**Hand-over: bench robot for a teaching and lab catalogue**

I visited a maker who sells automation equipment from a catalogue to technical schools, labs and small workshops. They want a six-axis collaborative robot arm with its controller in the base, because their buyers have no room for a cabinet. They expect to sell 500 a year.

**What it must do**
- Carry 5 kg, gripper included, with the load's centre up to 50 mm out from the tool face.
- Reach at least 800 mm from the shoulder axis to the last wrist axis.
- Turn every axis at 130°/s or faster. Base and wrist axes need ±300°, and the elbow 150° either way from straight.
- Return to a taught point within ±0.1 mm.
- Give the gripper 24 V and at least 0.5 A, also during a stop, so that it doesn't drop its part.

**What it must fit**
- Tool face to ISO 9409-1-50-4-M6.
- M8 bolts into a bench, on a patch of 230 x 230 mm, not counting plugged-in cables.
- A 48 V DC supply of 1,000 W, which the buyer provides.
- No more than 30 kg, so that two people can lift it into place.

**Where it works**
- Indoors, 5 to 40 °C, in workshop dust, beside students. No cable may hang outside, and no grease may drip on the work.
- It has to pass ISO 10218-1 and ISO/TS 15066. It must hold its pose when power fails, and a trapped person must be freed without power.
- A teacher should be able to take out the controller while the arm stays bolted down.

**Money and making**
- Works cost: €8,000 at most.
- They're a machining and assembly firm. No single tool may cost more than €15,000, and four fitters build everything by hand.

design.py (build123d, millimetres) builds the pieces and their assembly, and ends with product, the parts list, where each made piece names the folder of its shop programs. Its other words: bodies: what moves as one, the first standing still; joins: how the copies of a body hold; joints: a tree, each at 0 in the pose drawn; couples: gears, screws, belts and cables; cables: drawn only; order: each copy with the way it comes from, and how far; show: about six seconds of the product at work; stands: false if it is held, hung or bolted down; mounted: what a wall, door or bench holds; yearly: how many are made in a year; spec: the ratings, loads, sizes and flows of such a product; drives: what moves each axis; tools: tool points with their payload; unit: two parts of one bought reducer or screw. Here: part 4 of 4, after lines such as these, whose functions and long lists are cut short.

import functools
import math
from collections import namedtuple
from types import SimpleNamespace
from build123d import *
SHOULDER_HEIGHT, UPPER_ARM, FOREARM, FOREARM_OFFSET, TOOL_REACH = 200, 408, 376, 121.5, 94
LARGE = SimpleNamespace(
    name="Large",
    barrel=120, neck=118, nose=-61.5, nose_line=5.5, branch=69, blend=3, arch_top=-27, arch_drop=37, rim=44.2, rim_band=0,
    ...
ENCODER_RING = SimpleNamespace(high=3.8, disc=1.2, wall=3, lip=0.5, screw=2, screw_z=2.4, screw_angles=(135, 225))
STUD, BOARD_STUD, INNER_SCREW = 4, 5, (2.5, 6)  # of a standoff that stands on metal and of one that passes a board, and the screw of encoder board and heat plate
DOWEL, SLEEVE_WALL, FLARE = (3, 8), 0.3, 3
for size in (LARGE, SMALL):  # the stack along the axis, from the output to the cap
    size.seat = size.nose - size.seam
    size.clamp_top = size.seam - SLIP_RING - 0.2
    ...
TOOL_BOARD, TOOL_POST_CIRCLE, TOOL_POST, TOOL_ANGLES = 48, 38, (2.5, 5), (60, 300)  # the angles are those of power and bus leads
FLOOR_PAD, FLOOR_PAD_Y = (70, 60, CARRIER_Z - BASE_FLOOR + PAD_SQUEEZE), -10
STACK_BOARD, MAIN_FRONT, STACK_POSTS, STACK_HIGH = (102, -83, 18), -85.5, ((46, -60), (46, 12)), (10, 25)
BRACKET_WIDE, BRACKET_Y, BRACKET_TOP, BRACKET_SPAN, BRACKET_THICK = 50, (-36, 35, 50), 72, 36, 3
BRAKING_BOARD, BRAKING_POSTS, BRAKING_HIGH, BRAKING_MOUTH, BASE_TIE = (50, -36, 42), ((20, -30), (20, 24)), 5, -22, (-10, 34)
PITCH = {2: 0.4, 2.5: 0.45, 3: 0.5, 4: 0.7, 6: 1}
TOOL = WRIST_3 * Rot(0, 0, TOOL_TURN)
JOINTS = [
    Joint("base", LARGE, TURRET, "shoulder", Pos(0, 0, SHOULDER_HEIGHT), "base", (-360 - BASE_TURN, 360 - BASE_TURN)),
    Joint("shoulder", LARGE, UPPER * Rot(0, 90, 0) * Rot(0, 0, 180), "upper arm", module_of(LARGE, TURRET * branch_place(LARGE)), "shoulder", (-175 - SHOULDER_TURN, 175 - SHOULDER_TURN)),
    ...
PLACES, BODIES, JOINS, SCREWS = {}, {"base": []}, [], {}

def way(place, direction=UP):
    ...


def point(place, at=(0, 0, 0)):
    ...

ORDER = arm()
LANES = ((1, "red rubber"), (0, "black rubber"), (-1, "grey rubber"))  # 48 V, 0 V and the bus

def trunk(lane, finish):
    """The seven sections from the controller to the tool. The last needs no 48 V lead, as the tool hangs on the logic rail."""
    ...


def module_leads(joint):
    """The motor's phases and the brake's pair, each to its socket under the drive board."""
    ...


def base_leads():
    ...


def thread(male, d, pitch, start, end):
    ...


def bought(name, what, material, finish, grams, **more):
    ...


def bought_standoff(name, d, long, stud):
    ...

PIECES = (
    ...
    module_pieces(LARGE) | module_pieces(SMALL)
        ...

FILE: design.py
    | bought("Link header", "pin header 2 x 4, 1.27 mm pitch, surface mount", "LCP and brass", "black plastic", 0.1)
    | bought("Link socket", "pin header, female 2 x 4, 1.27 mm pitch, 4.4 mm high, surface mount", "LCP and bronze", "black plastic", 0.2)
    | bought("Ring screw", f"set screw with nylon tip M{ENCODER_RING.screw} x {ENCODER_RING.wall}", "stainless steel 304", "stainless steel", 0.05,
             threads=[thread(True, ENCODER_RING.screw, PITCH[ENCODER_RING.screw], (0, 0, 0), (0, 0, 0.5 - ENCODER_RING.wall))])
    | bought("Floor pad", f"thermal gap pad {FLOOR_PAD[0]} x {FLOOR_PAD[1]} x {FLOOR_PAD[2]}, 3 W/mK, with a slip foil below", "silicone", "light blue rubber", 15)
    | bought_standoff("Stack foot", 3, STACK_HIGH[0], STUD) | bought_standoff("Stack standoff", 3, STACK_HIGH[1], BOARD_STUD) | bought_standoff("Bracket standoff", 3, BRAKING_HIGH, BRACKET_THICK)
    | bought_standoff("Tool standoff", *TOOL_POST, BOARD_STUD)
    | {name: {"bought": f"ISO2338 {d}x{long}"} for name, (d, long) in (("Dowel", DOWEL), ("Large seam dowel", LARGE.seam_dowel))}
    | {name: {"bought": f"{standard} M{d}x{long}", **({"finish": "stainless steel"} if name == "Panel screw" else {})} for name, (standard, d, long) in SCREWS.items()})


def copy_of(joint, name):
    return f"{joint.size.name} {name}-{JOINTS.index(joint) % 3 + 1}"


def hinges(joint):
    """The joint itself, and its motor's rotor. The first two modules turn round their own outputs."""
    on, moves = (joint.output_body, joint.housing_body) if JOINTS.index(joint) < 2 else (joint.housing_body, joint.output_body)
    line = {"type": "hinge", "at": point(joint.housing), "axis": way(joint.housing)}
    return [{"name": joint.name, "on": on, "moves": moves, **line, "range": list(joint.range)},
            {"name": f"{joint.name} motor", "on": joint.housing_body, "moves": f"{joint.name} rotor", **line}]


product = {
    "name": "Six-axis collaborative robot arm with its controller in the base",
    "yearly": 500,
    "pieces": PIECES,
    "bodies": BODIES,
    "joins": JOINS,
    # The ranges are the controller's: there are no hard stops, and it keeps the links from meeting.
    "joints": [hinge for joint in JOINTS for hinge in hinges(joint)],
    "couples": [{"follows": f"{joint.name} motor", "drive": joint.name, "ratio": joint.size.ratio * (1 if k < 2 else -1), "unit": True,
                 "between": [copy_of(joint, "wave generator"), copy_of(joint, "flexspline")]} for k, joint in enumerate(JOINTS)],
    # Rated is the lesser of what the motor gives through the gear and the gear's limit for average torque; the controller holds the peak under the gear's.
    # The gears' full life is reckoned at a lower mean torque, 87 and 10 N m.
    "drives": [{"joint": joint.name, "by": [copy_of(joint, "motor stack"), copy_of(joint, "motor rotor")],
                "rated": joint.size.rated, "peak": joint.size.peak, "speed": joint.size.speed, "brake": True} for joint in JOINTS],
    "tools": [{"on": "Tool flange-1", "at": point(TOOL, (0, 0, -TOOL_REACH)), "payload_kg": 5}],
    # Rails: 48 V, 21 A peak, from an outside supply through the inlet to the power board and its 15 A blade fuse.
    #   Arm rail: 48 V through two soft-starting transistor switches in series, on the red and black leads from drive board to drive board, three 8.5 A contacts a pole.
    #   Wrist rail: from the elbow's board through a 5 A fuse, on 6.5 A contacts; the controller holds the three wrist motors together under 6 A. It ends at wrist 3; only the black lead goes on.
    #   Logic rail: 48 V, 0.65 A through a 1.5 A fuse, in the grey lead. It stays on in a stop, gives each drive board its 12 V, 5 V and 3.3 V,
    #     and feeds the tool board through a 0.75 A fuse, so that a gripper keeps its hold.
    #   24 V, 1 A and 5 V, 3 A from converters on the power board, for the stop channels, the terminals and, through the link cable, the main board; 24 V, 0.8 A on the tool board.
    # Motors: three half bridges on the joint's drive board (large 20 A peak on two contacts a phase, small 6 A), yellow, blue and brown leads; two shunts, each read at its own pads.
    # Stop: two channels, each from its own switched source through the terminals and the handle socket's stop button. Each works one switch of the arm rail and
    #   one run line in the grey lead. Either run line, by dropping, takes the current from every brake at once and the supply from every gate driver 0.15 s later,
    #   and opens its switch after 0.3 s, with no processor between. Until then the drives, which read both lines, slow and hold the joints (stop category 1).
    #   Before each start the power board tries the channels singly, and reads both run lines and the rail behind each switch.
    # Speed: the controller holds arm and load under 0.25 m/s, unless both contacts of a guard switch or scanner on the terminals report that nobody is in reach.
    #   The main board watches the whole arm, and each drive board its joint on both encoders. If either finds the limit passed, the sources of both stop channels are switched off.
    # Brakes: 48 V coils on run line A (0.8 A, 1.5 A fuse), white pair, through one switch of run line B and one of the drive's controller, which reads the coil's end back.
    #   A 30 V suppressor in series with each coil's diode shuts the brake in 20 ms. With the red plug out of the cap's side, a finger on the brake's lever frees a joint without power.
    # Encoders: motor and output track on the encoder board, which plugs straight into the drive board. That counts whole turns into a ferroelectric memory;
    #   a joint that isn't found where it was left must be checked by hand before it moves. Bus: CAN, in the grey lead, from the main board to the tool; each node has a crystal.
    # Braking board: a chopper across the arm rail, on at 54.1 V and off at 51.7 V, which passes 880 W into the resistor on the carrier. Button, antenna and debug port plug into the main board. There is no fan.
    "cables": base_leads() + [section for lane in LANES for section in trunk(*lane)] + [lead for joint in JOINTS for lead in module_leads(joint)],
    "order": ORDER,
    "show": [
        {"move": {"base": -35, "shoulder": 62, "elbow": 12, "wrist 1": 74, "wrist 3": 45}, "seconds": 1.6},
        {"move": {"shoulder": 35, "elbow": 0, "wrist 1": 35}, "seconds": 0.8},
        {"move": {"base": 150, "wrist 2": 70, "wrist 3": -330}, "seconds": 2.2},
        {"move": {"shoulder": 55, "elbow": 25, "wrist 1": 80, "wrist 2": 0}, "seconds": 1},
        {"move": {"base": 0, "shoulder": 0, "elbow": 0, "wrist 1": 0, "wrist 3": 0}, "seconds": 2},
    ],
    "stands": False,
    "mounted": ["Base shell-1"],
    "spec": {"grams": 24000, "volts": 48, "watts": 1000, "mates": [["Tool flange-1", "PCD 50"]]},
}
